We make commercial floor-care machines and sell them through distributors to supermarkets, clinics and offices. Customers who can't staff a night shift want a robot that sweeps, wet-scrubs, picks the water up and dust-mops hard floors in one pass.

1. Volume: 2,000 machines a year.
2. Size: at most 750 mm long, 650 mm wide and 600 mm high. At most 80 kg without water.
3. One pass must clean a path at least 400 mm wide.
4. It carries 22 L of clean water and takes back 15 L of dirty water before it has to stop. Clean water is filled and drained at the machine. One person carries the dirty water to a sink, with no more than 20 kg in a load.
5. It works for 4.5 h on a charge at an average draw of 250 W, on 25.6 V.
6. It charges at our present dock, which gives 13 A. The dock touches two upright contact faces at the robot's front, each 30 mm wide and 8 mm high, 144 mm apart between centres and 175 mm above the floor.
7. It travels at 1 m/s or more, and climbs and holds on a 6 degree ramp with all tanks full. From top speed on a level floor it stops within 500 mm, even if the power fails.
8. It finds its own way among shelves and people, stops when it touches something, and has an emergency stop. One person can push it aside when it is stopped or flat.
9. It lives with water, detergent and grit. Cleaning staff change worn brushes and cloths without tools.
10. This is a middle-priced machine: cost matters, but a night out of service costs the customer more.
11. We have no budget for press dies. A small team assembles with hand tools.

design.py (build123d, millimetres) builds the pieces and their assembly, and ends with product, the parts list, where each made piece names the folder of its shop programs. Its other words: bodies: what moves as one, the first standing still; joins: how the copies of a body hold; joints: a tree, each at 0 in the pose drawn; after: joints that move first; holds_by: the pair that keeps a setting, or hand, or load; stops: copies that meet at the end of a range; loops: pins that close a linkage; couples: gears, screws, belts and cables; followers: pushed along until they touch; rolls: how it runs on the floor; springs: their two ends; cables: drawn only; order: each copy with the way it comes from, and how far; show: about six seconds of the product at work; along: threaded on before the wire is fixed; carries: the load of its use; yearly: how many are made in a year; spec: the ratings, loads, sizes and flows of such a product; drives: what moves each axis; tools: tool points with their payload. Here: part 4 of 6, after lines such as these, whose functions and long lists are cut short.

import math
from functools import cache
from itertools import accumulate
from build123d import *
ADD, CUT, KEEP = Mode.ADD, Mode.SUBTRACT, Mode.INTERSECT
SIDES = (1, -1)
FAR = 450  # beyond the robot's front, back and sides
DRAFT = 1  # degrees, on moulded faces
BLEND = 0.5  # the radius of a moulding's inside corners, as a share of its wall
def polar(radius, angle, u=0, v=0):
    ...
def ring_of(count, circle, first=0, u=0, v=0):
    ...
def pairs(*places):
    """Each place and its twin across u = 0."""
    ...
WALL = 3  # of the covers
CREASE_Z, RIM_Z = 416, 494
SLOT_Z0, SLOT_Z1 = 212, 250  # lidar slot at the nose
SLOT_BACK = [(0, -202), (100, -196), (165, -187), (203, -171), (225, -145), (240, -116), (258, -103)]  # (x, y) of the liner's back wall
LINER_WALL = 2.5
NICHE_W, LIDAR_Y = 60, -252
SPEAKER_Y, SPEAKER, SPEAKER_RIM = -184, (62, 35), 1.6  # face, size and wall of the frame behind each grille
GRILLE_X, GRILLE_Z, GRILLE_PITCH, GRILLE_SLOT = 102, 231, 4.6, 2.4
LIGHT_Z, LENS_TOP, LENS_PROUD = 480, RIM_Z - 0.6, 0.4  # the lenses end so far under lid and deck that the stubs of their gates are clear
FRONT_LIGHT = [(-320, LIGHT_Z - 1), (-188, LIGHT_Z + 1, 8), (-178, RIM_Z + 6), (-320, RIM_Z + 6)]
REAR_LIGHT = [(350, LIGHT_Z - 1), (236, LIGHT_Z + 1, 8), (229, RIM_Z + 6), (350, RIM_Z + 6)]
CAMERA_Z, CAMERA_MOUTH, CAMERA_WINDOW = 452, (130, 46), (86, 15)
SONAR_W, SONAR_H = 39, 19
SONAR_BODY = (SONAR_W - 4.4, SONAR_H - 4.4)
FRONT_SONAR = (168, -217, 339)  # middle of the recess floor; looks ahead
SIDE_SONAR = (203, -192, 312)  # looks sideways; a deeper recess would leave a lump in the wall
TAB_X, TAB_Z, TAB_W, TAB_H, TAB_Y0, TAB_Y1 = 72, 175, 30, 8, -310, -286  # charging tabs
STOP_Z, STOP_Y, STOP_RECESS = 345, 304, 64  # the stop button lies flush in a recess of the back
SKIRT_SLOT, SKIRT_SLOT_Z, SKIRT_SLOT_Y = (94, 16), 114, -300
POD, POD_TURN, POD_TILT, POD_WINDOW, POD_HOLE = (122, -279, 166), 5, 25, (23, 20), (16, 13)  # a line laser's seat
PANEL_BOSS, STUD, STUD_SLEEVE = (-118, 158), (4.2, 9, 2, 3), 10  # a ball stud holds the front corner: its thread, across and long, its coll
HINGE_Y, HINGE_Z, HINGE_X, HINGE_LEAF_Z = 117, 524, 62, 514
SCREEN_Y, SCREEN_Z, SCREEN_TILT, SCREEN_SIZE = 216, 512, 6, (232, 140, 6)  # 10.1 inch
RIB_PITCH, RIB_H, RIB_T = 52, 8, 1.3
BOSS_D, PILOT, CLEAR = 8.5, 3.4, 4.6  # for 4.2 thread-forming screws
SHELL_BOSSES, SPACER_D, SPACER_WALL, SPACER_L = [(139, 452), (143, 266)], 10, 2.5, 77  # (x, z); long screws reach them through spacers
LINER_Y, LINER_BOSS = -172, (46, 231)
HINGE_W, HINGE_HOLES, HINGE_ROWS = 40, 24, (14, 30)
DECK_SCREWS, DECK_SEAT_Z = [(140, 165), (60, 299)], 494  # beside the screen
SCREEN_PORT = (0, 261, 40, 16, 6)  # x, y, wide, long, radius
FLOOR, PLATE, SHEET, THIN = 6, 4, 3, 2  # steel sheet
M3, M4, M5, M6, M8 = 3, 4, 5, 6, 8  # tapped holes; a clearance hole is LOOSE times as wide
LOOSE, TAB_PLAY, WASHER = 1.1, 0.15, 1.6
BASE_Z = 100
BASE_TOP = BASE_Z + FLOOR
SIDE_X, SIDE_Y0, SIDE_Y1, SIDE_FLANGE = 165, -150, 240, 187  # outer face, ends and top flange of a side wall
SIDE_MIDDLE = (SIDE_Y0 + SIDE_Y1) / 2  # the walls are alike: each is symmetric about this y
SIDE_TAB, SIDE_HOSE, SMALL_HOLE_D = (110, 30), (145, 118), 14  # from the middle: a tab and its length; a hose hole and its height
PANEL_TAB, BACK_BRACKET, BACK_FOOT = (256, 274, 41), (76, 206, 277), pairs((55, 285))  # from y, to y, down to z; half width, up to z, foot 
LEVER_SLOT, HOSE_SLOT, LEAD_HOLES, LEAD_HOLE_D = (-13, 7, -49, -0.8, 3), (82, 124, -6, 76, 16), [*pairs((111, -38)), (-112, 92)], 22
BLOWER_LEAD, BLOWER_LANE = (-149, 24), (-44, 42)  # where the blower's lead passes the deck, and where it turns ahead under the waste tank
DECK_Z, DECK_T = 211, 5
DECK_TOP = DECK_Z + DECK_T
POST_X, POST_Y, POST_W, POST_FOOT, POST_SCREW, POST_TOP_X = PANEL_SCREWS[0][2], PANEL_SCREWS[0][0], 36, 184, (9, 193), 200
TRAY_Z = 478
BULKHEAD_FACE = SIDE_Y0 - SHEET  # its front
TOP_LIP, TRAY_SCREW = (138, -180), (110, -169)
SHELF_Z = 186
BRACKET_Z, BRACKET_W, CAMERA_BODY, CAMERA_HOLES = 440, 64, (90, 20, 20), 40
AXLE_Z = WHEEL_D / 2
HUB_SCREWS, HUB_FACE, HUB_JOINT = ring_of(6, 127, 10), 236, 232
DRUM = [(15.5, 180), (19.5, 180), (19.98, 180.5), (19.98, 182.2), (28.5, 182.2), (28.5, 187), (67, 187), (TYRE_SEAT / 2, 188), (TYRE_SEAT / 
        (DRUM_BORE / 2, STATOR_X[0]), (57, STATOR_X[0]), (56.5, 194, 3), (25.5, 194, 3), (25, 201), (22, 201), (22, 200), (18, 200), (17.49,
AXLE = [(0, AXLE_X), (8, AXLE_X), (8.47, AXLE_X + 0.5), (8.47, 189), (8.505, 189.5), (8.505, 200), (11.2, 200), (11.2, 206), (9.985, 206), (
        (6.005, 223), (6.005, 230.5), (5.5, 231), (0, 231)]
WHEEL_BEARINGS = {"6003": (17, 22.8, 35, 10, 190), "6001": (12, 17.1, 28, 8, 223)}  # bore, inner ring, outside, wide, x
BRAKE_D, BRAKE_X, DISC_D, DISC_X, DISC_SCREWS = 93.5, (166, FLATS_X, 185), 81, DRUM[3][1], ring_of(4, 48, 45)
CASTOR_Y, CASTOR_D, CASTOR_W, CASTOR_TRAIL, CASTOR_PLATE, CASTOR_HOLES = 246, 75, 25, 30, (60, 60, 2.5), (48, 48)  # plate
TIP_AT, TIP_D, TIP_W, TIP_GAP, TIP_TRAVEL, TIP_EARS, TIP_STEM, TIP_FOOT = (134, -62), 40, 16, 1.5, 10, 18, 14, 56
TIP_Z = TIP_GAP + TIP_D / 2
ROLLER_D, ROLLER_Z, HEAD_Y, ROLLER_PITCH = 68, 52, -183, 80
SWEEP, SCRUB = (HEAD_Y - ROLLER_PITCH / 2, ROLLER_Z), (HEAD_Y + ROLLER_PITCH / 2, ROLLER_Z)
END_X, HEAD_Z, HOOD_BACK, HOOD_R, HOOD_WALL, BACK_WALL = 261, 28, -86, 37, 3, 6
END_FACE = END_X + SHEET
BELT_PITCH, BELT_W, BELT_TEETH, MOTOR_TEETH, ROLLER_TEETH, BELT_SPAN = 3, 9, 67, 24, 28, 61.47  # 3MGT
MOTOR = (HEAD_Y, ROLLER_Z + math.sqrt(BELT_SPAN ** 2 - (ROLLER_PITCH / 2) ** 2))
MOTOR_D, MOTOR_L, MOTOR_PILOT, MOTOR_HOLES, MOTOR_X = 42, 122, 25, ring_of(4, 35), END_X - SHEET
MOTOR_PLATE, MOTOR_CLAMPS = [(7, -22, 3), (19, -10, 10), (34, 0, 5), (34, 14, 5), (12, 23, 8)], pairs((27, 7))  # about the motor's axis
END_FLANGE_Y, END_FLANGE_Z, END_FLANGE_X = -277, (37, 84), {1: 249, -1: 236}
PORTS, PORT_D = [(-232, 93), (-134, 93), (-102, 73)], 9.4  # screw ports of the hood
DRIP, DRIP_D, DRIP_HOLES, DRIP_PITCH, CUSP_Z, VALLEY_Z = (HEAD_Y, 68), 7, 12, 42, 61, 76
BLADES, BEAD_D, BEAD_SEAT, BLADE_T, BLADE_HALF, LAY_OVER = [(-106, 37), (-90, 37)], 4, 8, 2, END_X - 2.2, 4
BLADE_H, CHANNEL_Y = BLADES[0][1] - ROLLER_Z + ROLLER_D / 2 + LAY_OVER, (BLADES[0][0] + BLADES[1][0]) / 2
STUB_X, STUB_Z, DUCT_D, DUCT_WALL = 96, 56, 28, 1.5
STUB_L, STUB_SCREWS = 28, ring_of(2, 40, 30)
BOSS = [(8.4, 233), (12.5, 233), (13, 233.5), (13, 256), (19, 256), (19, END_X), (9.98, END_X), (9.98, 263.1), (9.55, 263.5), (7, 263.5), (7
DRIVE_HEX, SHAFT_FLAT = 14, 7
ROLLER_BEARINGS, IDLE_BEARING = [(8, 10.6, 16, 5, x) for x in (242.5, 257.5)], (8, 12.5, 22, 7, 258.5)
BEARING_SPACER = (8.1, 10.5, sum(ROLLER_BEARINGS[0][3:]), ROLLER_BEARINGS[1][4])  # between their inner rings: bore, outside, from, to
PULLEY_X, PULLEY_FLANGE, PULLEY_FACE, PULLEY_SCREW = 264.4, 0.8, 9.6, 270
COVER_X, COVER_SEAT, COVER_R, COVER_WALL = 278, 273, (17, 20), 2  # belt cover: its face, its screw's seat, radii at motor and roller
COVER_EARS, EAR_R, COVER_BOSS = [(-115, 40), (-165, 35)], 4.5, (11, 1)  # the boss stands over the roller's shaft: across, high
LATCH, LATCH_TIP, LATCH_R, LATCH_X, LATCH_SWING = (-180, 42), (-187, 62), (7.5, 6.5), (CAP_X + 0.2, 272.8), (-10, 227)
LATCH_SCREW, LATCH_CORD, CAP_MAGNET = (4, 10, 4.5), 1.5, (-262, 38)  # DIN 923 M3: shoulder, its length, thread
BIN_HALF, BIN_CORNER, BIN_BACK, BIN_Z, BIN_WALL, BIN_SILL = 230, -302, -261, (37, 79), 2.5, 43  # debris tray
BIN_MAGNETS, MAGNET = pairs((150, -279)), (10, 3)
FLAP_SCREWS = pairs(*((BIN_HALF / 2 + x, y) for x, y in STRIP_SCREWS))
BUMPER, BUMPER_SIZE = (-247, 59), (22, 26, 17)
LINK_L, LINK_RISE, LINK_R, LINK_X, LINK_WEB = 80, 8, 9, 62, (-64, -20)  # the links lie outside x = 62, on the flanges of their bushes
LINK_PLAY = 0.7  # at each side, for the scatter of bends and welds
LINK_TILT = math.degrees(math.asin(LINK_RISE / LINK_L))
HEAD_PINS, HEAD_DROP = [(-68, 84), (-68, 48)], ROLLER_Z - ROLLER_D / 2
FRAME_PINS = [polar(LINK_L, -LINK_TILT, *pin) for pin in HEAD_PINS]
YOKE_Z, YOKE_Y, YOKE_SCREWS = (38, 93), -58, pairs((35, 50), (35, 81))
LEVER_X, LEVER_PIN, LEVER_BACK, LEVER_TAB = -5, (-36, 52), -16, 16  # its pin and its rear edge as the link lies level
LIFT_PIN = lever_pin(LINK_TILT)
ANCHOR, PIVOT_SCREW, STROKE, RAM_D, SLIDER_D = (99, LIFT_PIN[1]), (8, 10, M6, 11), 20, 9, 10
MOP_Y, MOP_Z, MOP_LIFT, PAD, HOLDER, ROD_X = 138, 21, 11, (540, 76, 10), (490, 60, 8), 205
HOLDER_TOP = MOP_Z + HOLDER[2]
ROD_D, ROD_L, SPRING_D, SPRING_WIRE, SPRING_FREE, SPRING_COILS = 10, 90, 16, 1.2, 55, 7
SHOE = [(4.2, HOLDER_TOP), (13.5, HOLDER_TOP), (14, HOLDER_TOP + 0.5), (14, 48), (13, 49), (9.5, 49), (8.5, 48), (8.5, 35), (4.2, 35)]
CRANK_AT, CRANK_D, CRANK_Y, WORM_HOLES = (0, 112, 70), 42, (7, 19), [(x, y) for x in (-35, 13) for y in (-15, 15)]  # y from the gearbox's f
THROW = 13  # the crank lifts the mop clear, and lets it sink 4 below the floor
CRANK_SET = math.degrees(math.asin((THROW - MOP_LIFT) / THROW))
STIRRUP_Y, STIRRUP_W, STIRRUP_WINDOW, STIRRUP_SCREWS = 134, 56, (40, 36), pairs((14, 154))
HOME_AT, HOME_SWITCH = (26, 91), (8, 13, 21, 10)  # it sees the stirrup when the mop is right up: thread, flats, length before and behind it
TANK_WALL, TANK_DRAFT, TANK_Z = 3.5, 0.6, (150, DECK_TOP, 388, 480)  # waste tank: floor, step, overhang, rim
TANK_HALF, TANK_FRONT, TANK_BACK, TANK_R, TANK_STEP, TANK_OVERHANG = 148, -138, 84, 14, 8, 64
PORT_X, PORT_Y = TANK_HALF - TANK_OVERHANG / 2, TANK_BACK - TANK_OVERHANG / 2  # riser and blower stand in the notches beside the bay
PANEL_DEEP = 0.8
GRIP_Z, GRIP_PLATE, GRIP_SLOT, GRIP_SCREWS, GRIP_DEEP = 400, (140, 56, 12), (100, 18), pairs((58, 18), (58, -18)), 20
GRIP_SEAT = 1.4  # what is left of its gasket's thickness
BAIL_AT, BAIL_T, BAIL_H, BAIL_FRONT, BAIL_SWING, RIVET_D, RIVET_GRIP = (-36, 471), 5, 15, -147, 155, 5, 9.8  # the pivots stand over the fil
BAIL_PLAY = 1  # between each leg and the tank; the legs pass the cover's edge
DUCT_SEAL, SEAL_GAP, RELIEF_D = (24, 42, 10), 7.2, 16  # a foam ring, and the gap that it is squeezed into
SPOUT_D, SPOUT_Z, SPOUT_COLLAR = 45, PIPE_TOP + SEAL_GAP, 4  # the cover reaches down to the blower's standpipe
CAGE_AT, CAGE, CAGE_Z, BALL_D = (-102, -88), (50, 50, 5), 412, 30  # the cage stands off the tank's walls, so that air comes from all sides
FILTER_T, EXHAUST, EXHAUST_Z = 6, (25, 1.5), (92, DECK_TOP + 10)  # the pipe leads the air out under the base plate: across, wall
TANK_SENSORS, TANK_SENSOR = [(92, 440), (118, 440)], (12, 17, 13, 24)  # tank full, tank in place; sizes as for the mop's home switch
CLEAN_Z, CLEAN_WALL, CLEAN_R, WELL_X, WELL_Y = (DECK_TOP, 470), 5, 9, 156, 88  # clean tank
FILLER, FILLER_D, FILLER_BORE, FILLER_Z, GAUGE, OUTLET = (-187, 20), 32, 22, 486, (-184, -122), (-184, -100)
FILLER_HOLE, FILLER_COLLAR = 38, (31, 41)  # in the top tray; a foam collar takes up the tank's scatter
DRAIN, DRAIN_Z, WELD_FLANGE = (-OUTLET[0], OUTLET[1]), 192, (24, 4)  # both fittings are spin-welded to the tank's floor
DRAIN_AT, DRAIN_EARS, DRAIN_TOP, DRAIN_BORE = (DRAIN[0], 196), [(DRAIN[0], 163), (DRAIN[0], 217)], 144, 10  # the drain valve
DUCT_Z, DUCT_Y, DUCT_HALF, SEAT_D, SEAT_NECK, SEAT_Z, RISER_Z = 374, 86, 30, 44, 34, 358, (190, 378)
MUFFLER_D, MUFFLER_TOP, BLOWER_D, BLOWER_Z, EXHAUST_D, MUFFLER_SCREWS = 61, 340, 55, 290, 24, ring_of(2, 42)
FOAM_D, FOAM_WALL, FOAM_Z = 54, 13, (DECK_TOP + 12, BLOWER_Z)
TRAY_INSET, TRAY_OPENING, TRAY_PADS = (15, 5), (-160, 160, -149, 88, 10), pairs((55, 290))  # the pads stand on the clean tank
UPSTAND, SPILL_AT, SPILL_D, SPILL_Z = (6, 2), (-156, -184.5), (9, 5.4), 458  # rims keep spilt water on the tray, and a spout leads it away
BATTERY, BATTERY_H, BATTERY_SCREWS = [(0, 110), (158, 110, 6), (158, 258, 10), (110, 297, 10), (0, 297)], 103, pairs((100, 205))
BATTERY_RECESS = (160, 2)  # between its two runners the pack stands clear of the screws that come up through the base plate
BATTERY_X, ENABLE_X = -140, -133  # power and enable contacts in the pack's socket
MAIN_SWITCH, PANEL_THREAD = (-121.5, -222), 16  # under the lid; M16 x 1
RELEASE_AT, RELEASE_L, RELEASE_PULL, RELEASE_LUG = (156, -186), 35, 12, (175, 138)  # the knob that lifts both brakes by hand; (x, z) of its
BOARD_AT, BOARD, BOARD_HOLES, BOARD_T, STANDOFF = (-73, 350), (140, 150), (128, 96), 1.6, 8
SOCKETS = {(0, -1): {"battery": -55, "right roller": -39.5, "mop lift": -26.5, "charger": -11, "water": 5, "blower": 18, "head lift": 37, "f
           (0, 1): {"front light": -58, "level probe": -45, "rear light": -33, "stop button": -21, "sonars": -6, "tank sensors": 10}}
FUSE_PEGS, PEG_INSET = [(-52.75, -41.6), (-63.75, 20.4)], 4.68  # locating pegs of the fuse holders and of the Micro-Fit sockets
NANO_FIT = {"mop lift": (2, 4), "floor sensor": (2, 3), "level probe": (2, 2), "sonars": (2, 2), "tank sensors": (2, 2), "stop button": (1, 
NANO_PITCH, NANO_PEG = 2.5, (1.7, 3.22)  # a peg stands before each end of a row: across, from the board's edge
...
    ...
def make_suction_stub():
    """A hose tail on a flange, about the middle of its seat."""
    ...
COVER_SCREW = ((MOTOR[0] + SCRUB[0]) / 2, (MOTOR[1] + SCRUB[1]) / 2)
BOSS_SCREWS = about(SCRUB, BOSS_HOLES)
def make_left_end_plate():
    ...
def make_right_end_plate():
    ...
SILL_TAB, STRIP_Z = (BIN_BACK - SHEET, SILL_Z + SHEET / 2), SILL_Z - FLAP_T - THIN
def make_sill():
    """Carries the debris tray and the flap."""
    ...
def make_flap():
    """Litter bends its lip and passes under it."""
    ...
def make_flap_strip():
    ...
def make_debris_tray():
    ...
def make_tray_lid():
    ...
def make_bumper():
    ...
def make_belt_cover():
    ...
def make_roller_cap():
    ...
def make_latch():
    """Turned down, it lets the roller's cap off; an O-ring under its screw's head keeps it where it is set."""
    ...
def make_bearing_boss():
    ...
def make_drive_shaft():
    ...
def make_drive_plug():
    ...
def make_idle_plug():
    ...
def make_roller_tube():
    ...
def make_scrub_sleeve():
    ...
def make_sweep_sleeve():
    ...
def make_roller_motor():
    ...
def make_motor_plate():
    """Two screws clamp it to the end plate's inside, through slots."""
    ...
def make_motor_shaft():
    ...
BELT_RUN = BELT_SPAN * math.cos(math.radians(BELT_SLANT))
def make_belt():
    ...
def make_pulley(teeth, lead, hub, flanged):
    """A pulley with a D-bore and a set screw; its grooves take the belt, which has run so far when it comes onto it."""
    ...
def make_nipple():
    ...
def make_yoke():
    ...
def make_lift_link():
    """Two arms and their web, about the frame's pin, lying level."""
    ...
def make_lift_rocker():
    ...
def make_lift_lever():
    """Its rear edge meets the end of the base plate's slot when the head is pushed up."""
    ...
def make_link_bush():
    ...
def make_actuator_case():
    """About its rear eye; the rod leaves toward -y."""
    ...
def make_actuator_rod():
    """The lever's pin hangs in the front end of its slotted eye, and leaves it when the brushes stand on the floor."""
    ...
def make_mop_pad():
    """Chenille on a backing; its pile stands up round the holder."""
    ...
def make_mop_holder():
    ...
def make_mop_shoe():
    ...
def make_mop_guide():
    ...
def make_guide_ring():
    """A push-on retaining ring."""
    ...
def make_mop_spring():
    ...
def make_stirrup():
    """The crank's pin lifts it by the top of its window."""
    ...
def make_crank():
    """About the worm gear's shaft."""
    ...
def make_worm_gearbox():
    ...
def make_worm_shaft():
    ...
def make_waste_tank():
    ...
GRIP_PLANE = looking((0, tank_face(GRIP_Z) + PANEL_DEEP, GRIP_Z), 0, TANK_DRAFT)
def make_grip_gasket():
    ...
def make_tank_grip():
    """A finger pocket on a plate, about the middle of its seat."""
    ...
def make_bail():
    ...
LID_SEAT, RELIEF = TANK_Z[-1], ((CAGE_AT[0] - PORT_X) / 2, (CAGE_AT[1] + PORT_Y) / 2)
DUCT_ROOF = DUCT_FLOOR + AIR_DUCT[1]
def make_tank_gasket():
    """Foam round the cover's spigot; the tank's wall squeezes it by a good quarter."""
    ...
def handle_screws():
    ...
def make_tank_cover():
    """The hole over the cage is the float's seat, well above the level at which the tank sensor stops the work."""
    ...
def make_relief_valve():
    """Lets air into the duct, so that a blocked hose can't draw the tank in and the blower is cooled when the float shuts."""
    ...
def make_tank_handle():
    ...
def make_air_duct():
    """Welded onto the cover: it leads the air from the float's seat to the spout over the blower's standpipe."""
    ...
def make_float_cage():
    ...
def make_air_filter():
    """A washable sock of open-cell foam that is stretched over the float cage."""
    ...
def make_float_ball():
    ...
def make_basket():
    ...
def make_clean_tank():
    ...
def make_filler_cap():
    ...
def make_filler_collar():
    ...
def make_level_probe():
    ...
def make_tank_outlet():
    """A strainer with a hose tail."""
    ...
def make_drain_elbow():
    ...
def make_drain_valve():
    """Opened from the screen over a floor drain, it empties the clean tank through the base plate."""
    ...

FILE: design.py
def make_duct_seat():
    """Carries a foam ring for the waste tank's floor; it is squeezed between the bracket and the riser or the blower's inlet."""
    r, neck, top = DUCT_D / 2 - 0.3, SEAT_NECK / 2 + 0.3, TANK_Z[2] - SEAL_GAP
    with BuildPart() as seat:
        revolve(half_section([(r + 1, SEAT_Z), (neck - 1, SEAT_Z), (neck, SEAT_Z + 2), (neck, DUCT_Z), (SEAT_D / 2, DUCT_Z), (SEAT_D / 2, top, 1), (r - 1.2, top), (r - 1.2, RISER_Z[1]), (r, RISER_Z[1]), (r, SEAT_Z + 2)]))
    return seat.part


def make_duct_seal():
    bore, outside, high = DUCT_SEAL
    return ring(bore, outside, 0, high)


def make_riser():
    return ring(DUCT_D - 2 * DUCT_WALL, DUCT_D, *RISER_Z)


def muffler_room(depth):
    return rounded(rod("Z", MUFFLER_TOP, DECK_TOP + depth, 0, 0, MUFFLER_D - 2 * depth, 0.6), "Z", 0, (1 + BLEND) * THIN - depth)


def muffler_pilots():
    return holes("Z", DECK_TOP, DECK_TOP + 12, MUFFLER_SCREWS, PILOT, 0.55)


def exhaust_seat():
    return rod("Z", EXHAUST_Z[1], DECK_TOP, 0, 0, EXHAUST[0] + 0.05, -0.55)


def make_muffler():
    with BuildPart() as muffler:
        add(muffler_room(0))
        add(muffler_room(THIN), mode=CUT)
        add(holes("Z", DECK_TOP + 1, DECK_TOP + 12, MUFFLER_SCREWS, BOSS_D - 0.5, DRAFT))
        add(rod("Z", DECK_TOP + 1, EXHAUST_Z[1], 0, 0, EXHAUST[0] + 2 * THIN, DRAFT))
        fillet(corners_at(muffler.part, "Z", DECK_TOP + THIN), BLEND * THIN)
        add([exhaust_seat(), *muffler_pilots()], mode=CUT)
    return muffler.part


def make_exhaust_pipe():
    d, wall = EXHAUST
    return ring(d - 2 * wall, d, *EXHAUST_Z)


def make_foam_liner():
    return ring(FOAM_D - 2 * FOAM_WALL, FOAM_D, *FOAM_Z)


def make_blower():
    top = SEAT_Z
    with BuildPart() as blower:
        revolve(half_section([(0, BLOWER_Z), (BLOWER_D / 2 - 3, BLOWER_Z), (BLOWER_D / 2, BLOWER_Z + 20), (BLOWER_D / 2, top - 8, 6), (DUCT_D / 2 + 4, top), (DUCT_D / 2, top), (DUCT_D / 2, top + 13),
                              (DUCT_D / 2 - 2, top + 13), (DUCT_D / 2 - 2, top - 6), (0, top - 6)]))
    return blower.part


def wet_unit(place, size, ports, ears):
    """A pump or valve: its body, two hose tails toward the nose, and a foot with two holes."""
    (x, y), (wide, long) = place, size
    with BuildPart() as unit:
        extrude(sketch("Y", y, rect(x - wide / 2, x + wide / 2, BASE_TOP, BASE_TOP + 36, 6)), amount=long)
        add([*holes("Y", y, y - 10, [(x + side * ports, WATER_Z) for side in SIDES], 4.4), prism("Z", BASE_TOP, BASE_TOP + SHEET, belted(ears[0], 6, ears[1], 6))])
        add(holes("Z", BASE_TOP, BASE_TOP + SHEET, ears, 4.5), mode=CUT)
    return unit.part


def make_pump():
    return wet_unit(PUMP_AT, (38, 90), 10, PUMP_EARS)


def make_valve():
    return wet_unit(VALVE_AT, (34, 22), 10, VALVE_EARS)


# ---------------------------------------------------------------- under the lid
TRAY_FLANGE_Z, HINGE_FOOT_Z = RIM_Z - WALL, 502


def tray_outline(z, depth):
    return rim_outline(z, -TRAY_INSET[0] - depth + (z - TRAY_Z) * math.tan(math.radians(3 * DRAFT)))


def tray_wall(depth, low, high):
    """The top tray's wall, depth into it, between two heights."""
    return Solid.make_loft([tray_outline(z, depth) for z in (low, high)], ruled=True)


def tray_bend(depth, start, end):
    """Where the wall bends, from one height to another: up and outward into the flange, or down and inward into the floor."""
    turns = [polar(1, angle) for angle in (0, 25, 50, 75)]
    radius = (end - start) / turns[-1][1]
    return Solid.make_loft([tray_outline(start + radius * s, depth - radius * (1 - c)) for c, s in turns])


def tray_ribs():
    """They lead the hinges' moment to the posts and to the pads."""
    top, front, rear = HINGE_FOOT_Z - 2, *(HINGE_Y + row for row in HINGE_ROWS)
    lean = (top - TRAY_Z) * math.tan(math.radians(0.6))

    def rib(at):
        return about((at, 0), both([(RIB_T / 2 + lean, TRAY_Z + 1), (RIB_T / 2, top)]))

    with BuildPart() as ribs:
        add([prism("X", -FAR, FAR, rib(y)) & prism("Y", 0, FAR, both([(220, TRAY_Z), (220, TRAY_Z + 8), (150, top)])) for y in (front, rear)])
        add([prism("Y", front, FAR, rib(x)) & across([(0, TRAY_Z), (0, top), (rear, top), (320, TRAY_Z + 8), (320, TRAY_Z)]) for x in hinge_lines()])
        add(tray_wall(WALL / 2, TRAY_Z, HINGE_FOOT_Z), mode=KEEP)
    return ribs.solids()


def upstand(opening):
    floor, (high, thick) = TRAY_Z + WALL, UPSTAND
    return drafted("Z", floor, floor + high, grown(opening, thick)).cut(drafted("Z", floor, floor + high, opening, -DRAFT))


def spill_bore():
    return rod("Z", SPILL_Z, TRAY_Z + WALL, *SPILL_AT, SPILL_D[1], 0.6)


def make_top_tray():
    floor, bend = TRAY_Z + WALL, BLEND * WALL
    with BuildPart() as tray:
        add([tray_bend(0, floor, TRAY_Z), tray_wall(0, floor, TRAY_FLANGE_Z - bend), tray_bend(0, TRAY_FLANGE_Z - bend, TRAY_FLANGE_Z)])
        add(Solid.extrude(Face(rim_outline(TRAY_FLANGE_Z, -TRAY_INSET[1])), (0, 0, WALL - 0.5)))
        add([tray_wall(WALL, floor + bend, RIM_Z), tray_bend(WALL, floor + bend, floor)], mode=CUT)
        add([upstand(rect(*TRAY_OPENING)), upstand(centred(*SCREEN_PORT)), rod("Z", TRAY_Z, SPILL_Z, *SPILL_AT, SPILL_D[0], 0.6)])
        add([prism("Z", TRAY_Z, floor, rect(*TRAY_OPENING)), prism("Z", TRAY_Z, floor, centred(*SCREEN_PORT))], mode=CUT)
        fillet(inside_corners(tray.part), BLEND * UPSTAND[1])
        add(tray_ribs())
        for places, top in ((hinge_screws(1), HINGE_FOOT_Z), (pairs(*DECK_SCREWS), DECK_SEAT_Z)):
            add(holes("Z", top, floor - 1, places, BOSS_D, -0.6))
            add(holes("Z", top, floor - 0.5, places, PILOT, 0.55), mode=CUT)
        add([rod("Z", TRAY_Z, floor, *FILLER, FILLER_HOLE), spill_bore(),
             *holes("Z", TRAY_Z, floor, [MAIN_SWITCH, RELEASE_AT], PANEL_THREAD + 0.2), *holes("Z", TRAY_Z, floor, pairs(TRAY_SCREW), 3.8), *holes("Z", TRAY_Z, floor, pairs((POST_TOP_X, POST_Y)), CLEAR + 0.4)], mode=CUT)
    return tray.part


def make_tray_pad():
    """It is laid on the clean tank with its adhesive side up, and sticks to the top tray."""
    with BuildPart() as pad:
        add(rod("Z", CLEAN_Z[-1], CLEAN_Z[-1] + 11, 0, 0, 24))  # the tray squeezes it to 8
    return pad.part


def led_strip(kept):
    """A flexible strip that is stuck to the tray's wall behind a lens."""
    with BuildPart() as strip:
        add(tray_wall(-2, LIGHT_Z + 1, TRAY_FLANGE_Z - 2))
        add(tray_wall(0, TRAY_Z, TRAY_FLANGE_Z), mode=CUT)
        add(across(rect(*kept, 0, 600)), mode=KEEP)
    return strip.part


def make_front_leds():
    return led_strip((-FAR, FRONT_LIGHT[1][0]))


def make_rear_leds():
    return led_strip((REAR_LIGHT[1][0], FAR))


def hinge_leaf(way_y, foot, knuckles, stop):
    """A cranked leaf about the hinge's pin: ahead of it (-1) or behind; the two stops meet when the lid is upright."""
    half, z, reach = HINGE_W / 2, foot - HINGE_Z, way_y * (HINGE_ROWS[1] + 7)
    with BuildPart() as leaf:
        add(prism("X", -half, half, rect(way_y * 5.8, reach, z, z + SHEET)))
        add(prism("X", -half, half, rect(way_y * 5.8, way_y * 8.5, z, -3)))
        for start, end in knuckles:
            add([rod("X", start, end, 0, 0, 11), prism("X", start, end, rect(0, way_y * 8.5, -5.5, -3))])
        add(prism("X", -9, 9, stop))
        add(holes("Z", z, z + SHEET, pairs(*((HINGE_HOLES / 2, way_y * row) for row in HINGE_ROWS)), CLEAR), mode=CUT)
        add(rod("X", -half, half, 0, 0, 5) if way_y > 0 else rod("X", -half, half, 0, 0, 5.04), mode=ADD if way_y > 0 else CUT)
    return leaf.part


def make_hinge_fixed_leaf():
    return hinge_leaf(1, HINGE_FOOT_Z, [(-HINGE_W / 2, -10.2), (10.2, HINGE_W / 2)], rect(5.8, 8.5, -4, 0))


def make_hinge_moving_leaf():
    return hinge_leaf(-1, HINGE_LEAF_Z - SHEET, [(-10, 10)], rect(-3, 0, 3, 8))


# ---------------------------------------------------------------- sensors and electrics
def niche_room(depth):
    """Its walls thin toward its mouth."""
    corners = grown(rect(0.2 - NICHE_W / 2, NICHE_W / 2 - 0.2, SLOT_Z0 - 2, SLOT_Z1 - 2.2, 4), -depth)
    return drafted("Y", LINER_Y + LINER_WALL - depth, SLOT_BACK[0][1] - 2, corners, -0.7 if depth else 0.7)


def make_lidar_niche():
    """The black recess behind the lidar; its ears space the liner off the bulkhead."""
    x, z = LINER_BOSS
    with BuildPart() as cup:
        add([niche_room(0), prism("Y", LINER_Y, LINER_Y + LINER_WALL, stadium(0, z, 2 * x + 14, 14))])
        add(holes("Y", LINER_Y + LINER_WALL, BULKHEAD_FACE, pairs(LINER_BOSS), 10, 0.6))
        fillet(corners_at(cup.part, "Y", LINER_Y + LINER_WALL), BLEND * LINER_WALL)
        add([rounded(niche_room(LINER_WALL), "Y", -1, BLEND * LINER_WALL), *holes("Y", BULKHEAD_FACE, LINER_Y, pairs(LINER_BOSS), CLEAR + 0.4, 0.6)], mode=CUT)
    return cup.part


def make_lidar():
    (base, waist, top), (low, high) = LIDAR_Z, LIDAR_D
    with BuildPart() as lidar:
        extrude(sketch("Z", SHELF_Z, centred(0, LIDAR_Y, *LIDAR_BASE, 10)), amount=base - SHELF_Z)
        add([rod("Z", base, waist, 0, LIDAR_Y, low), rod("Z", waist, top, 0, LIDAR_Y, high)])
        fillet(lidar.edges().filter_by(GeomType.CIRCLE).filter_by(lambda e: e.radius > 20 and (e.center().Z > waist + 1 or e.radius > high / 2 + 1 and e.center().Z > base + 1)), 2)
        add(holes("Z", SHELF_Z, SHELF_Z + 6, LIDAR_HOLES, M3), mode=CUT)
    return lidar.part


def make_camera():
    """About the middle of its back."""
    wide, high, deep = CAMERA_BODY
    with BuildPart() as camera:
        extrude(sketch("Z", 0, centred(0, 0, wide, high, 6)), amount=deep)
        add([*holes("Z", 0, 5, pairs((CAMERA_HOLES / 2, 0)), M3), *holes("Z", deep - 0.5, deep, pairs((25, 0)), 8)], mode=CUT)
    return camera.part


def make_camera_pane():
    """About the middle of its seat."""
    with BuildPart() as pane:
        extrude(sketch("Z", 0, grown(stadium(0, 0, *CAMERA_WINDOW), -0.2)), amount=THIN)
    return pane.part


def make_sonar():
    """Sender and receiver, each in its horn, about the middle of its seat."""
    with BuildPart() as sonar:
        add([prism("Z", 0, 7, stadium(0, 0, SONAR_W - 1, SONAR_H - 1)), prism("Z", -14, 0, stadium(0, 0, *SONAR_BODY))])
        add(holes("Z", 7, -2, pairs((9.5, 0)), 16, 25), mode=CUT)
    return sonar.part


def make_line_laser():
    with BuildPart() as laser:
        add([prism("Z", 0, 1.5, grown(centred(0, 0, *POD_WINDOW, 1.9), -0.5)), rod("Z", -18, 0, 0, 0, 9)])
    return laser.part


def make_floor_sensor():
    with BuildPart() as sensor:
        add([prism("Z", 0, 1.5, grown(stadium(0, 0, *SKIRT_SLOT), -0.4)), prism("Z", -16, 0, stadium(0, 0, SKIRT_SLOT[0] - 6.4, SKIRT_SLOT[1] - 5.4))])
    return sensor.part


def make_speaker():
    with BuildPart() as speaker:
        add([prism("Z", -3, 0, centred(0, 0, *SPEAKER, 5)), rod("Z", -12, -3, 0, 0, 26)])
    return speaker.part


def make_charging_tab():
    with BuildPart() as tab:
        extrude(sketch("Y", TAB_Y0, centred(0, 0, TAB_W, TAB_H, 1)), amount=TAB_Y1 - TAB_Y0)
        add([rod("Y", TAB_Y1, TAB_Y1 - 9, 0, 0, M4), rod("Y", TAB_Y1, TAB_Y1 - 12, 0, 0, 3.3)], mode=CUT)
    return tab.part


def make_screen():
    wide, long, deep = SCREEN_SIZE
    with BuildPart() as screen:
        extrude(sketch("Z", -deep - 0.2, centred(0, 0, wide, long, 4.5)), amount=deep)
    return screen.part


def make_stop_button():
    """About its seat in the panel."""
    with BuildPart() as button:
        revolve(half_section([(0, 27), (15, 26, 4), (15, 18), (7, 15), (7, 6), (11, 5), (11, 0), (8, 0), (8, -10), (7.5, -10), (7.5, -34), (0, -34)]))
    return button.part


def make_main_switch():
    """About its seat in the top tray."""
    with BuildPart() as switch:
        revolve(half_section([(0, 2.5), (6, 2.5), (6, 2), (9, 1.5), (9, 0), (8, 0), (8, -10), (7.5, -10), (7.5, -26), (0, -26)]))
    return switch.part


def make_release_body():
    """About its seat in the top tray. Pulled and turned, its knob holds both brakes off, so that a dead robot can be pushed."""
    with BuildPart() as body:
        revolve(half_section([(3.1, 3), (9.5, 3), (9.5, 0), (8, 0), (8, -10), (7.5, -10), (7.5, -RELEASE_L), (0, -RELEASE_L), (0, -30), (5.1, -30), (5.1, RELEASE_PULL - 24), (3.1, RELEASE_PULL - 24)]))
    return body.part


def make_release_knob():
    with BuildPart() as knob:
        revolve(half_section([(0, 17), (11, 17, 2), (11, 11, 2), (5, 10), (5, 3), (3, 3), (3, -24), (5, -24), (5, -28), (0, -28)]))
    return knob.part


def make_proximity_switch(d, flats, before, behind):
    """About the face of its collar."""
    with BuildPart() as switch:
        add([rod("Z", -behind, before, 0, 0, d), prism("Z", -SHEET, 0, ring_of(6, flats / math.cos(math.radians(30)), 30))])
    return switch.part


def make_panel_nut(d, flats):
    with BuildPart() as nut:
        extrude(sketch("Z", -4, hexagon(flats)), amount=4)
        add(rod("Z", -4, 0, 0, 0, d), mode=CUT)
    return nut.part


def shroud(axis, face, out, mouth):
    """The wall of a keyed socket that stands on a face and looks along the axis (out is 1) or against it."""
    return prism(axis, face, face + out * 7, grown(mouth, 1.2)).cut(prism(axis, face, face + out * 7, mouth))


def make_battery():
    with BuildPart() as pack:
        extrude(sketch("Z", BASE_TOP, both(BATTERY[1:-1])), amount=BATTERY_H)
        add(shroud("Y", BATTERY[0][1], -1, centred((BATTERY_X + ENABLE_X) / 2, LANE_Z, 20, 11, 1)))
        add([*holes("Z", BASE_TOP, BASE_TOP + 12, BATTERY_SCREWS, M6), prism("Z", BASE_TOP, BASE_TOP + BATTERY_RECESS[1], centred(0, 0, BATTERY_RECESS[0], 2 * FAR))], mode=CUT)
    return pack.part


def boxed_unit(middle, size, ports, lower_ports=()):
    """A finned case with two ears, on the bulkhead's front; ports are the mouths of the sockets in its front and in its underside."""
    (x, z), (wide, high, deep), ears = middle, size, ear_holes(middle, size)
    with BuildPart() as unit:
        extrude(sketch("Y", BULKHEAD_FACE - deep, centred(x, z, wide, high, 3)), amount=deep)
        add(prism("Y", BULKHEAD_FACE - SHEET, BULKHEAD_FACE, belted(ears[0], 5, ears[1], 5)))
        add([prism("Y", BULKHEAD_FACE - deep, BULKHEAD_FACE - deep + 6, centred(x + k * wide / 12, z, wide / 20, 2 * high)) for k in range(-5, 6)], mode=CUT)
        add([prism("Y", BULKHEAD_FACE - deep, BULKHEAD_FACE - deep + 6, grown(mouth, 1.2)) for mouth in ports])
        add([*(shroud("Y", BULKHEAD_FACE - deep, -1, mouth) for mouth in ports), *(shroud("Z", z - high / 2, -1, mouth) for mouth in lower_ports)])
        add(holes("Y", BULKHEAD_FACE - SHEET, BULKHEAD_FACE, ears, 3.4), mode=CUT)
    return unit.part


def make_computer():
    return boxed_unit(COMPUTER_AT, COMPUTER, [centred(*COMPUTER_PORT, 8, 8, 1)])


def make_wheel_drive():
    return boxed_unit(SERVO_AT, SERVO, [centred(*POWER_PORT, 16, 10, 1), centred(*SIGNAL_PORT, 8, 8, 1)], [centred(x, RISE_Y, 19, 9, 1) for x in (82, 111)])


def make_control_board():
    sockets, (nano_d, nano_inset) = [(name, along, v) for (_, v), places in SOCKETS.items() for name, along in places.items()], NANO_PEG
    pegs = [(along, v * (BOARD[1] / 2 - PEG_INSET)) for name, along, v in sockets if name not in ("battery", "charger", *NANO_FIT)]
    nano_pegs = [(along + side * (NANO_FIT[name][1] - 1) * NANO_PITCH / 2, v * (BOARD[1] / 2 - nano_inset)) for name, along, v in sockets if name in NANO_FIT for side in SIDES]
    with BuildPart() as board:
        extrude(sketch("Z", 0, centred(0, 0, *BOARD)), amount=BOARD_T)
        with GridLocations(*BOARD_HOLES, 2, 2):
            Hole(1.6)
        add([*holes("Z", 0, BOARD_T, pegs, 3), *holes("Z", 0, BOARD_T, nano_pegs, nano_d), *holes("Z", 0, BOARD_T, FUSE_PEGS, 2.4)], mode=CUT)
    return board.part


# ---------------------------------------------------------------- standard fasteners, each about the face that bears on the work
def screw(head, d, long, key, deep):
    """A head's half outline from the shank to the top, the shank, and the socket."""
    top = head[-1][1]
    with BuildPart() as part:
        revolve(half_section([(0, -long), (d / 2, -long), *head, (0, top)]))
        add(prism("Z", top - deep, top, hexagon(key)), mode=CUT)
    return part.part


@cache
def make_button_screw(d, long):  # ISO 7380
    r, high = 0.95 * d, 0.55 * d
    return screw([(d / 2, 0), (r, 0), (r, 0.2 * high), (0.75 * r, 0.7 * high), (0.42 * r, high)], d, long, 0.6 * d, 0.35 * d)


@cache
def make_cap_screw(d, long):  # ISO 4762
    r = 0.75 * d + 0.5
    return screw([(d / 2, 0), (r, 0), (r, 0.9 * d), (r - 0.1 * d, d)], d, long, 0.8 * d, 0.55 * d)


@cache
def make_sunk_screw(d, long):  # ISO 10642
    return screw([(d / 2, -0.62 * d), (1.12 * d, 0)], d, long, 0.65 * d, 0.4 * d)


@cache
def make_tapping_screw(d, long):
    r, high = 0.95 * d, 0.83 * d
    with BuildPart() as part:
        revolve(half_section([(0, -long), (0.1 * d, -long), (d / 2, 0.8 * d - long), (d / 2, 0), (r, 0), (r, 0.55 * high), (0.65 * r, high), (0, high)]))
        add([prism("Z", high / 2, high, centred(0, 0, *size)) for size in ((d, d / 5), (d / 5, d))], mode=CUT)
    return part.part


@cache
def make_shoulder_screw(d, long, thread, thread_long):  # ISO 7379, about the shoulder's end
    r = 0.75 * d + 0.5
    return screw([(thread / 2, 0), (d / 2 - 0.01, 0), (d / 2 - 0.01, long), (r, long), (r, long + 0.7 * d)], thread, thread_long, d / 2, 0.4 * d)


def make_latch_screw():  # DIN 923, about the shoulder's end
    d, long, thread_long = LATCH_SCREW
    with BuildPart() as part:
        revolve(half_section([(0, -thread_long), (M3 / 2, -thread_long), (M3 / 2, 0), (d / 2, 0), (d / 2, long), (3.5, long), (3.5, long + 1.8, 0.5), (0, long + 1.8)]))
        add(prism("Z", long + 0.9, long + 1.8, centred(0, 0, 8, 0.8)), mode=CUT)
    return part.part


def make_latch_ring():
    with BuildPart() as o_ring:
        Torus((LATCH_SCREW[0] + LATCH_CORD) / 2, LATCH_CORD / 2)
    return o_ring.part


def make_hex_bolt():  # ISO 4017 M6x10
    with BuildPart() as bolt:
        add([prism("Z", 0, 4, hexagon(10)), rod("Z", -10, 0, 0, 0, M6)])
    return bolt.part


@cache
def make_nut(d):  # ISO 4032
    flats, high = {M3: (5.5, 2.4), M6: (10, 5.2)}[d]
    with BuildPart() as nut:
        extrude(sketch("Z", 0, hexagon(flats)), amount=high)
        add(rod("Z", 0, high, 0, 0, d), mode=CUT)
    return nut.part


@cache
def make_set_screw(d, long):  # ISO 4026
    return screw([(d / 2, 0)], d, long, d / 2, 0.7 * d)


def make_rivet(d, grip):
    head = [(d / 2, 0), (0.87 * d, 0), (0.7 * d, 0.35 * d), (0.35 * d, 0.55 * d), (0, 0.6 * d)]
    with BuildPart() as rivet:
        revolve(half_section([*head, *[(r, -grip - z) for r, z in head[::-1]]]))
    return rivet.part


def make_magnet():
    with BuildPart() as magnet:
        add(rod("Z", 0, MAGNET[1], 0, 0, MAGNET[0]))
    return magnet.part


# ---------------------------------------------------------------- where the pieces go
def half_turn(y):
    """A place as it is, and turned half round the upright at that y."""
    return [Location(), Location((0, 2 * y, 0), (0, 0, 180))]


def on_axis(place):
    """The place whose z is the robot's x through (y, z)."""
    return at((0, *place), (1, 0, 0), (0, 1, 0))


def up(z):
    return Location((0, 0, z))

def both_ends(face, places, out=1):
    """Screws along x on the left side, then their twins on the right."""
    return [seat for side in SIDES for seat in seats("X", side * face, side * out, places)]


HERE = Location()
WHEELS = [turn * on_axis((0, AXLE_Z)) for turn in half_turn(0)]
CLAMPS = [turn * Location((0, 0, AXLE_Z), (roll, 0, 0)) for roll in (0, 180) for turn in half_turn(0)]
CASTOR = Location((0, CASTOR_Y, BASE_Z))
TIPS = [Location((x, y, 0)) for x, y in pairs(TIP_AT)]
STUB_PLACE = at((STUB_X, HOOD_BACK, STUB_Z), (0, 1, 0), (1, 0, 0))
ENDS = half_turn(HEAD_Y)  # first the scrub roller's drive, then the sweeping roller's
DRIVEN, MOTORS, IDLE = [end * on_axis(SCRUB) for end in ENDS], [end * on_axis(MOTOR) for end in ENDS], [end * on_axis(SWEEP) for end in ENDS[::-1]]
ROCKER = Location((0, *FRAME_PINS[0]), (-LINK_TILT, 0, 0))
LINK = Location((0, *FRAME_PINS[1]), (-LINK_TILT, 0, 0)) * Location((0, 0, 0), (0, 180, 0))
PIVOTS = [FRAME_PINS[0], HEAD_PINS[0], FRAME_PINS[1], HEAD_PINS[1]]
WORM = at(CRANK_AT, (0, 1, 0), (1, 0, 0))
CRANK = WORM * Location((0, 0, 0), (0, 0, -CRANK_SET))
RODS = [Location((x, y, 0)) for x, y in pairs((ROD_X, MOP_Y))]
DUCTS = [Location((x, y, 0)) for x, y in pairs((PORT_X, PORT_Y))]
HINGES = [Location((side * HINGE_X, HINGE_Y, HINGE_Z)) for side in SIDES]
BOARD_PLACE = at((BOARD_AT[0], SIDE_Y0 - STANDOFF, BOARD_AT[1]), (0, -1, 0), (1, 0, 0))
AHEAD = [at((side * FRONT_SONAR[0], *FRONT_SONAR[1:]), (0, -1, 0), (1, 0, 0)) for side in SIDES]
ASIDE = [at((side * SIDE_SONAR[0], *SIDE_SONAR[1:]), (side, 0, 0), (0, 1, 0)) for side in SIDES]
PODS = [*POD_PLANES.values(), *SIDE_POD_PLANES.values()]
CUP_FLOOR = 0.8 * WALL
STOP_PLACE, SWITCH_PLACE = at((0, STOP_Y, STOP_Z), (0, 1, 0)), Location((*MAIN_SWITCH, TRAY_Z + WALL))
RELEASE_PLACE = Location((*RELEASE_AT, TRAY_Z + WALL))
HOME_PLACE, SENSOR_PLACES = at((HOME_AT[0], CRANK_AT[1], HOME_AT[1]), (0, 1, 0), (1, 0, 0)), [at((x, BULKHEAD_FACE, z), (0, 1, 0), (0, 0, 1)) for x, z in TANK_SENSORS]

if __name__ == "__main__":
    side_wall, link_lug, post, clamp, bush = make_side_wall(), make_link_lug(), make_post(), make_axle_clamp(), make_link_bush()
    tyre, drum, hub_cover, axle, stator = make_tyre(), make_drum(), make_hub_cover(), make_axle(), make_stator()
    boss, drive_shaft, drive_plug, idle_plug, tube = make_bearing_boss(), make_drive_shaft(), make_drive_plug(), make_idle_plug(), make_roller_tube()
    belt, belt_cover, cap, latch = make_belt(), make_belt_cover(), make_roller_cap(), make_latch()
    guide, shoe, spring, seat, tab = make_mop_guide(), make_mop_shoe(), make_mop_spring(), make_duct_seat(), make_charging_tab()
    spacer, duct_seal = make_spacer(), make_duct_seal()
    inner, outer = WHEEL_BEARINGS["6003"], WHEEL_BEARINGS["6001"]
    assembly = Compound(children=[
        HERE * make_base_plate(),  # Base plate-1
        *[turn * side_wall for turn in half_turn(SIDE_MIDDLE)],  # Side wall
        HERE * make_bulkhead(),  # Bulkhead-1
        HERE * make_lidar_shelf(),  # Lidar shelf-1
        HERE * make_camera_bracket(),  # Camera bracket-1
        *[place * spacer for place in seats("Y", BULKHEAD_FACE, -1, pairs(*SHELL_BOSSES)) + both_ends(SIDE_X, [PANEL_BOSS])],  # Spacer
        *[Location((side * (LINK_X - PLATE / 2), 0, 0)) * link_lug for side in SIDES],  # Link lug
        HERE * make_anchor_lug(),  # Anchor lug-1
        HERE * make_motor_lug(),  # Motor lug-1
        *[Location((x, y, BASE_Z)) * make_grommet(LEAD_HOLE_D, FLOOR, 3) for x, y in LEAD_HOLES],  # Grommet
        at((-SIDE_X, OUTLET[1], WATER_Z), (1, 0, 0)) * make_grommet(SMALL_HOLE_D, PLATE, 1),  # Wall grommet-1
        HERE * make_deck(),  # Deck-1
        Location((*BLOWER_LEAD, DECK_Z)) * make_grommet(SMALL_HOLE_D, DECK_T, 1),  # Deck grommet-1
        *[place * make_duct_bracket() for place in DUCTS],  # Duct bracket
        HERE * make_tank_stop(),  # Tank stop-1
        *[place * make_sunk_screw(4, 10) for place in seats("Z", DECK_TOP, 1, deck_bolts())],  # Deck screw
        *[turn * post for turn in half_turn(POST_Y)],  # Post
        *[place * make_button_screw(4, 8) for place in both_ends(POST_X, post_screws())],  # Post screw
        HERE * make_back_bracket(),  # Back bracket-1
        *[place * make_button_screw(6, 10) for place in seats("Z", BASE_Z - PLATE, -1, BACK_FOOT)],  # Back bracket screw

        *[place * tyre for place in WHEELS],  # Tyre
        *[place * drum for place in WHEELS],  # Drum
        *[place * hub_cover for place in WHEELS],  # Hub cover
        *[wheel * place * make_button_screw(3, 10) for wheel in WHEELS for place in seats("Z", HUB_FACE, 1, HUB_SCREWS)],  # Hub screw
        *[place * axle for place in WHEELS],  # Axle
        *[place * make_key() for place in WHEELS],  # Stator key
        *[place * make_axle_seal() for place in WHEELS],  # Axle seal
        *[place * stator for place in WHEELS],  # Stator
        *[place * make_magnet_ring() for place in WHEELS],  # Magnet ring
        *[place * make_encoder_ring() for place in WHEELS],  # Encoder ring
        *[place * make_encoder_reader() for place in WHEELS],  # Encoder reader
        *[place * up(inner[4]) * make_inner_ring(inner) for place in WHEELS],  # Drum bearing inner ring
        *[place * up(inner[4]) * make_outer_ring(inner) for place in WHEELS],  # Drum bearing outer ring
        *[place * up(outer[4]) * make_inner_ring(outer) for place in WHEELS],  # Cover bearing inner ring
        *[place * up(outer[4]) * make_outer_ring(outer) for place in WHEELS],  # Cover bearing outer ring
        *[place * up(DRUM[0][1]) * make_shaft_seal(2 * AXLE[2][0], 30, 7) for place in WHEELS],  # Hub seal
        *[place * make_brake_body() for place in WHEELS],  # Brake body
        *[place * make_brake_disc() for place in WHEELS],  # Brake disc
        *[wheel * place * make_sunk_screw(3, 8) for wheel in WHEELS for place in seats("Z", DISC_X - SHEET, -1, DISC_SCREWS)],  # Brake screw
        *[place * clamp for place in CLAMPS],  # Axle clamp
        *[place * make_cap_screw(6, 45) for place in seats("Z", 2 * AXLE_Z - BASE_Z - WASHER, -1, clamp_holes())],  # Clamp screw
        *[place * ring(6.4, 12, 0, WASHER) for place in seats("Z", 2 * AXLE_Z - BASE_Z, -1, clamp_holes())],  # Clamp washer
        CASTOR * make_castor_plate(),  # Castor plate-1
        CASTOR * make_castor_fork(),  # Castor fork-1
        on_axis((CASTOR_Y + CASTOR_TRAIL, CASTOR_D / 2)) * make_castor_wheel(),  # Castor wheel-1
        *[place * make_hex_bolt() for place in seats("Z", BASE_Z - CASTOR_PLATE[2] - WASHER, -1, castor_holes())],  # Castor bolt
        *[place * ring(6.4, 12, 0, WASHER) for place in seats("Z", BASE_Z - CASTOR_PLATE[2], -1, castor_holes())],  # Castor washer
        *[place * make_tip_housing() for place in TIPS],  # Tip housing
        *[place * make_tip_fork() for place in TIPS],  # Tip fork
        *[place * on_axis((0, TIP_Z)) * make_tip_wheel() for place in TIPS],  # Tip wheel
        *[place * make_button_screw(6, 10) for place in seats("Z", BASE_Z - PLATE, -1, tip_screws())],  # Tip screw

        HERE * make_hood(),  # Hood-1
        Location((0, *BLADES[0])) * make_front_blade(),  # Front blade-1
        Location((0, *BLADES[1])) * make_blade(),  # Blade-1
        *[turn * make_end_seal() for turn in half_turn(CHANNEL_Y)],  # End seal
        STUB_PLACE * make_suction_stub(),  # Suction stub-1
        *[STUB_PLACE * place * make_button_screw(4, 8) for place in seats("Z", SHEET, 1, STUB_SCREWS)],  # Stub screw
        Location((0, HEAD_Y, VALLEY_Z)) * make_nipple(),  # Water nipple-1
        *[place * make_channel_plug() for place in both_ends(END_X, [DRIP])],  # Channel plug
        HERE * make_left_end_plate(),  # Left end plate-1
        HERE * make_right_end_plate(),  # Right end plate-1
        HERE * make_sill(),  # Sill-1
        HERE * make_flap(),  # Flap-1
        *[Location((side * BIN_HALF / 2, 0, 0)) * make_flap_strip() for side in SIDES],  # Flap strip
        *[place * make_sunk_screw(3, 6) for place in seats("Z", STRIP_Z, -1, FLAP_SCREWS)],  # Flap screw
        *[place * make_button_screw(4, 12) for place in both_ends(END_FACE, PORTS)],  # Hood screw
        *[place * make_roller_motor() for place in MOTORS],  # Roller motor
        *[place * make_motor_shaft() for place in MOTORS],  # Motor shaft
        *[place * make_motor_plate() for place in MOTORS],  # Motor plate
        *[motor * place * make_sunk_screw(3, 8) for motor in MOTORS for place in seats("Z", END_X, 1, MOTOR_HOLES)],  # Motor screw
        *[motor * place * make_button_screw(4, 8) for motor in MOTORS for place in seats("Z", END_FACE, 1, MOTOR_CLAMPS)],  # Tension screw
        *[place * make_pulley(MOTOR_TEETH, 0, END_X + 2.5, False) for place in MOTORS],  # Motor pulley
        *[place * make_pulley(ROLLER_TEETH, BELT_RUN, sum(ROLLER_BEARINGS[1][3:]), True) for place in DRIVEN],  # Roller pulley
        *[place * at((4 - SHAFT_FLAT - 6, 0, PULLEY_SCREW), (-1, 0, 0)) * make_set_screw(3, 6) for place in MOTORS + DRIVEN],  # Pulley set screw
        *[end * belt for end in ENDS],  # Belt
        *[end * place * make_sunk_screw(3, 8) for end in ENDS for place in seats("X", END_FACE, 1, BOSS_SCREWS)],  # Drive screw
        *[place * boss for place in DRIVEN],  # Bearing boss
        *[place * up(b[4]) * make_inner_ring(b) for place in DRIVEN for b in ROLLER_BEARINGS],  # Shaft bearing inner ring
        *[place * up(b[4]) * make_outer_ring(b) for place in DRIVEN for b in ROLLER_BEARINGS],  # Shaft bearing outer ring
        *[place * ring(*BEARING_SPACER) for place in DRIVEN],  # Bearing spacer
        *[place * up(BOSS[0][1] + 3) * make_shaft_seal(10, 16, 4) for place in DRIVEN],  # Shaft seal
        *[place * drive_shaft for place in DRIVEN],  # Drive shaft
        *[end * belt_cover for end in ENDS],  # Belt cover
        *[end * at((COVER_SEAT, *COVER_SCREW), (1, 0, 0)) * make_cap_screw(3, 12) for end in ENDS],  # Belt cover screw
        *[end * place * make_button_screw(3, 5) for end in ENDS for place in seats("X", END_FACE + COVER_WALL, 1, COVER_EARS)],  # Belt cover ear screw
        *[place * tube for place in DRIVEN],  # Roller tube
        *[place * drive_plug for place in DRIVEN],  # Drive plug
        *[place * idle_plug for place in IDLE],  # Idle plug
        DRIVEN[0] * make_scrub_sleeve(),  # Scrub sleeve-1
        DRIVEN[1] * make_sweep_sleeve(),  # Sweep sleeve-1
        *[place * up(IDLE_BEARING[4]) * make_inner_ring(IDLE_BEARING) for place in IDLE],  # Cap bearing inner ring
        *[place * up(IDLE_BEARING[4]) * make_outer_ring(IDLE_BEARING) for place in IDLE],  # Cap bearing outer ring
        *[end * cap for end in ENDS[::-1]],  # Roller cap
        *[end * at((END_FACE + 0.05, *CAP_MAGNET), (1, 0, 0)) * make_magnet() for end in ENDS[::-1]],  # Cap magnet
        *[end * latch for end in ENDS[::-1]],  # Latch
        *[end * at(((LATCH_X[1] + END_FACE + LATCH_SCREW[1]) / 2, *LATCH), (1, 0, 0)) * make_latch_ring() for end in ENDS[::-1]],  # Latch ring
        *[end * at((END_FACE, *LATCH), (1, 0, 0)) * make_latch_screw() for end in ENDS[::-1]],  # Latch screw
        HERE * make_debris_tray(),  # Debris tray-1
        HERE * make_tray_lid(),  # Tray lid-1
        *[Location((x, y, BIN_Z[0] + 0.05)) * make_magnet() for x, y in BIN_MAGNETS],  # Tray magnet
        HERE * make_bumper(),  # Bumper-1
        at((BUMPER[0], END_FLANGE_Y - BUMPER_SIZE[2], BUMPER[1]), (0, -1, 0)) * make_sunk_screw(3, 20),  # Bumper screw-1

        HERE * make_yoke(),  # Yoke-1
        *[place * make_button_screw(4, 8) for place in seats("Y", HOOD_BACK + SHEET, 1, YOKE_SCREWS)],  # Yoke screw
        ROCKER * make_lift_rocker(),  # Lift rocker-1
        ROCKER * make_lift_lever(),  # Lift lever-1
        LINK * make_lift_link(),  # Lift link-1
        *[place * bush for place in both_ends(LINK_X + LINK_PLAY, PIVOTS)],  # Link bush
        *[place * make_shoulder_screw(*PIVOT_SCREW) for place in both_ends(LINK_X, PIVOTS[::2])],  # Frame pivot
        *[place * make_nut(M6) for place in both_ends(LINK_X - PLATE, PIVOTS[::2], -1)],  # Frame pivot nut
        *[place * make_shoulder_screw(*PIVOT_SCREW) for place in both_ends(LINK_X, PIVOTS[1::2])],  # Head pivot
        *[place * make_nut(M6) for place in both_ends(LINK_X - SHEET, PIVOTS[1::2], -1)],  # Head pivot nut
        Location((0, *ANCHOR)) * make_actuator_case(),  # Actuator case-1
        Location((0, *ANCHOR)) * make_actuator_rod(),  # Actuator rod-1
        at((LEVER_X + 0.1, *LIFT_PIN), (1, 0, 0)) * ring(PIVOT_SCREW[0] + 0.04, SLIDER_D, 0, PIVOT_SCREW[1] - 0.2),  # Slider bush-1
        *[place * make_shoulder_screw(*PIVOT_SCREW) for place in seats("X", LEVER_X, 1, [ANCHOR, LIFT_PIN])],  # Actuator pin
        *[place * make_nut(M6) for place in seats("X", LEVER_X - PLATE, -1, [ANCHOR, LIFT_PIN])],  # Actuator pin nut

        HERE * make_mop_pad(),  # Mop pad-1
        HERE * make_mop_holder(),  # Mop holder-1
        HERE * make_stirrup(),  # Stirrup-1
        *[place * make_button_screw(4, 10) for place in seats("Z", HOLDER_TOP + SHEET, 1, STIRRUP_SCREWS)],  # Stirrup screw
        *[place * shoe for place in RODS],  # Mop shoe
        *[place * guide for place in RODS],  # Mop guide
        *[place * up(BASE_TOP) * make_guide_ring() for place in RODS],  # Guide ring
        *[place * up(SHOE[-1][1]) * spring for place in RODS],  # Mop spring
        *[place * up(SHOE[-1][1]) * make_shoulder_screw(ROD_D, ROD_L, M8, 13) for place in RODS],  # Mop rod
        WORM * make_worm_gearbox(),  # Mop motor-1
        CRANK * make_worm_shaft(),  # Mop motor shaft-1
        *[WORM * place * make_button_screw(4, 10) for place in seats("Z", PLATE, 1, WORM_HOLES)],  # Mop motor screw
        CRANK * make_crank(),  # Crank-1
        CRANK * at((-15, 0, CRANK_Y[0] + 4.5), (-1, 0, 0)) * make_set_screw(4, 12),  # Crank set screw-1
        CRANK * Location((THROW, 0, CRANK_Y[1])) * make_shoulder_screw(*PIVOT_SCREW),  # Crank pin-1
        HOME_PLACE * make_proximity_switch(*HOME_SWITCH),  # Home switch-1
        HOME_PLACE * up(PLATE + 4) * make_panel_nut(*HOME_SWITCH[:2]),  # Home switch nut-1

        HERE * make_waste_tank(),  # Waste tank-1
        GRIP_PLANE.location * make_grip_gasket(),  # Grip gasket-1
        GRIP_PLANE.location * up(GRIP_SEAT) * make_tank_grip(),  # Tank grip-1
        *[GRIP_PLANE.location * place * make_button_screw(3, 12) for place in seats("Z", GRIP_SEAT + TANK_WALL, 1, GRIP_SCREWS)],  # Grip screw
        *[GRIP_PLANE.location * place * make_nut(M3) for place in seats("Z", PANEL_DEEP - TANK_WALL, -1, GRIP_SCREWS)],  # Grip nut
        HERE * make_bail(),  # Bail-1
        *[place * make_rivet(RIVET_D, RIVET_GRIP) for place in both_ends(TANK_HALF + BAIL_PLAY + BAIL_T + 0.2, [BAIL_AT])],  # Bail rivet
        HERE * make_basket(),  # Basket-1
        HERE * make_tank_gasket(),  # Tank gasket-1
        HERE * make_tank_cover(),  # Tank cover-1
        Location((*RELIEF, DUCT_ROOF)) * make_relief_valve(),  # Relief valve-1

        HERE * make_tank_handle(),  # Cover handle-1
        *[place * make_tapping_screw(4.2, 13) for place in seats("Z", LID_SEAT, -1, handle_screws())],  # Handle screw
        HERE * make_air_duct(),  # Air duct-1
        HERE * make_float_cage(),  # Float cage-1
        HERE * make_air_filter(),  # Air filter-1
        Location((*CAGE_AT, CAGE_Z + THIN + BALL_D / 2)) * make_float_ball(),  # Float ball-1
        HERE * make_clean_tank(),  # Clean tank-1
        Location((*FILLER, FILLER_Z)) * make_filler_cap(),  # Filler cap-1
        Location((*FILLER, 0)) * make_filler_collar(),  # Filler collar-1
        Location((*GAUGE, CLEAN_Z[1])) * make_level_probe(),  # Level probe-1
        Location((*OUTLET, CLEAN_Z[0])) * make_tank_outlet(),  # Tank outlet-1
        Location((*DRAIN, CLEAN_Z[0])) * make_drain_elbow(),  # Drain elbow-1
        *[place * seat for place in DUCTS],  # Duct seat
        *[place * duct_seal for place in [*(duct * up(TANK_Z[2] - SEAL_GAP) for duct in DUCTS), DUCTS[1] * up(SPOUT_Z - DUCT_SEAL[2])]],  # Duct seal
        DUCTS[0] * make_riser(),  # Riser-1
        DUCTS[1] * make_muffler(),  # Muffler-1
        DUCTS[1] * make_exhaust_pipe(),  # Exhaust pipe-1
        DUCTS[1] * make_foam_liner(),  # Foam liner-1
        DUCTS[1] * make_blower(),  # Blower-1
        *[place * make_tapping_screw(4.2, 16) for place in seats("Z", DECK_Z, -1, muffler_screws())],  # Muffler screw
        HERE * make_pump(),  # Pump-1
        HERE * make_valve(),  # Valve-1
        HERE * make_drain_valve(),  # Drain valve-1
        *[place * make_button_screw(4, 8) for place in seats("Z", BASE_TOP + SHEET, 1, PUMP_EARS + VALVE_EARS + DRAIN_EARS)],  # Pump screw

        HERE * make_battery(),  # Battery-1
        *[place * make_button_screw(6, 16) for place in seats("Z", BASE_Z, -1, BATTERY_SCREWS)],  # Battery screw
        BOARD_PLACE * make_control_board(),  # Control board-1
        *[place * ring(M3, 4.2, 0, STANDOFF) for place in seats("Y", SIDE_Y0, -1, board_holes())],  # Standoff
        *[place * make_button_screw(3, 6) for place in seats("Y", SIDE_Y0 - STANDOFF - BOARD_T, -1, board_holes())],  # Board screw
        HERE * make_computer(),  # Computer-1
        HERE * make_wheel_drive(),  # Wheel drive-1
        *[place * make_button_screw(3, 6) for place in seats("Y", BULKHEAD_FACE - SHEET, -1, ear_holes(COMPUTER_AT, COMPUTER) + ear_holes(SERVO_AT, SERVO))],  # Unit screw
        HERE * make_lidar(),  # Lidar-1
        *[place * make_button_screw(3, 6) for place in seats("Z", SHELF_Z - SHEET, -1, LIDAR_HOLES)],  # Lidar screw
        CAMERA_BACK.location * make_camera(),  # Camera-1
        *[CAMERA_BACK.location * place * make_button_screw(3, 6) for place in seats("Z", -THIN, -1, pairs((CAMERA_HOLES / 2, 0)))],  # Camera screw
        *[place * make_sonar() for place in AHEAD + ASIDE],  # Sonar
        *[plane.location * make_line_laser() for plane in PODS],  # Line laser
        at((0, SKIRT_SLOT_Y, SKIRT_SLOT_Z), (0, -1, 0), (1, 0, 0)) * make_floor_sensor(),  # Floor sensor-1
        *[at((side * GRILLE_X, SPEAKER_Y, GRILLE_Z), (0, -1, 0), (1, 0, 0)) * make_speaker() for side in SIDES],  # Speaker
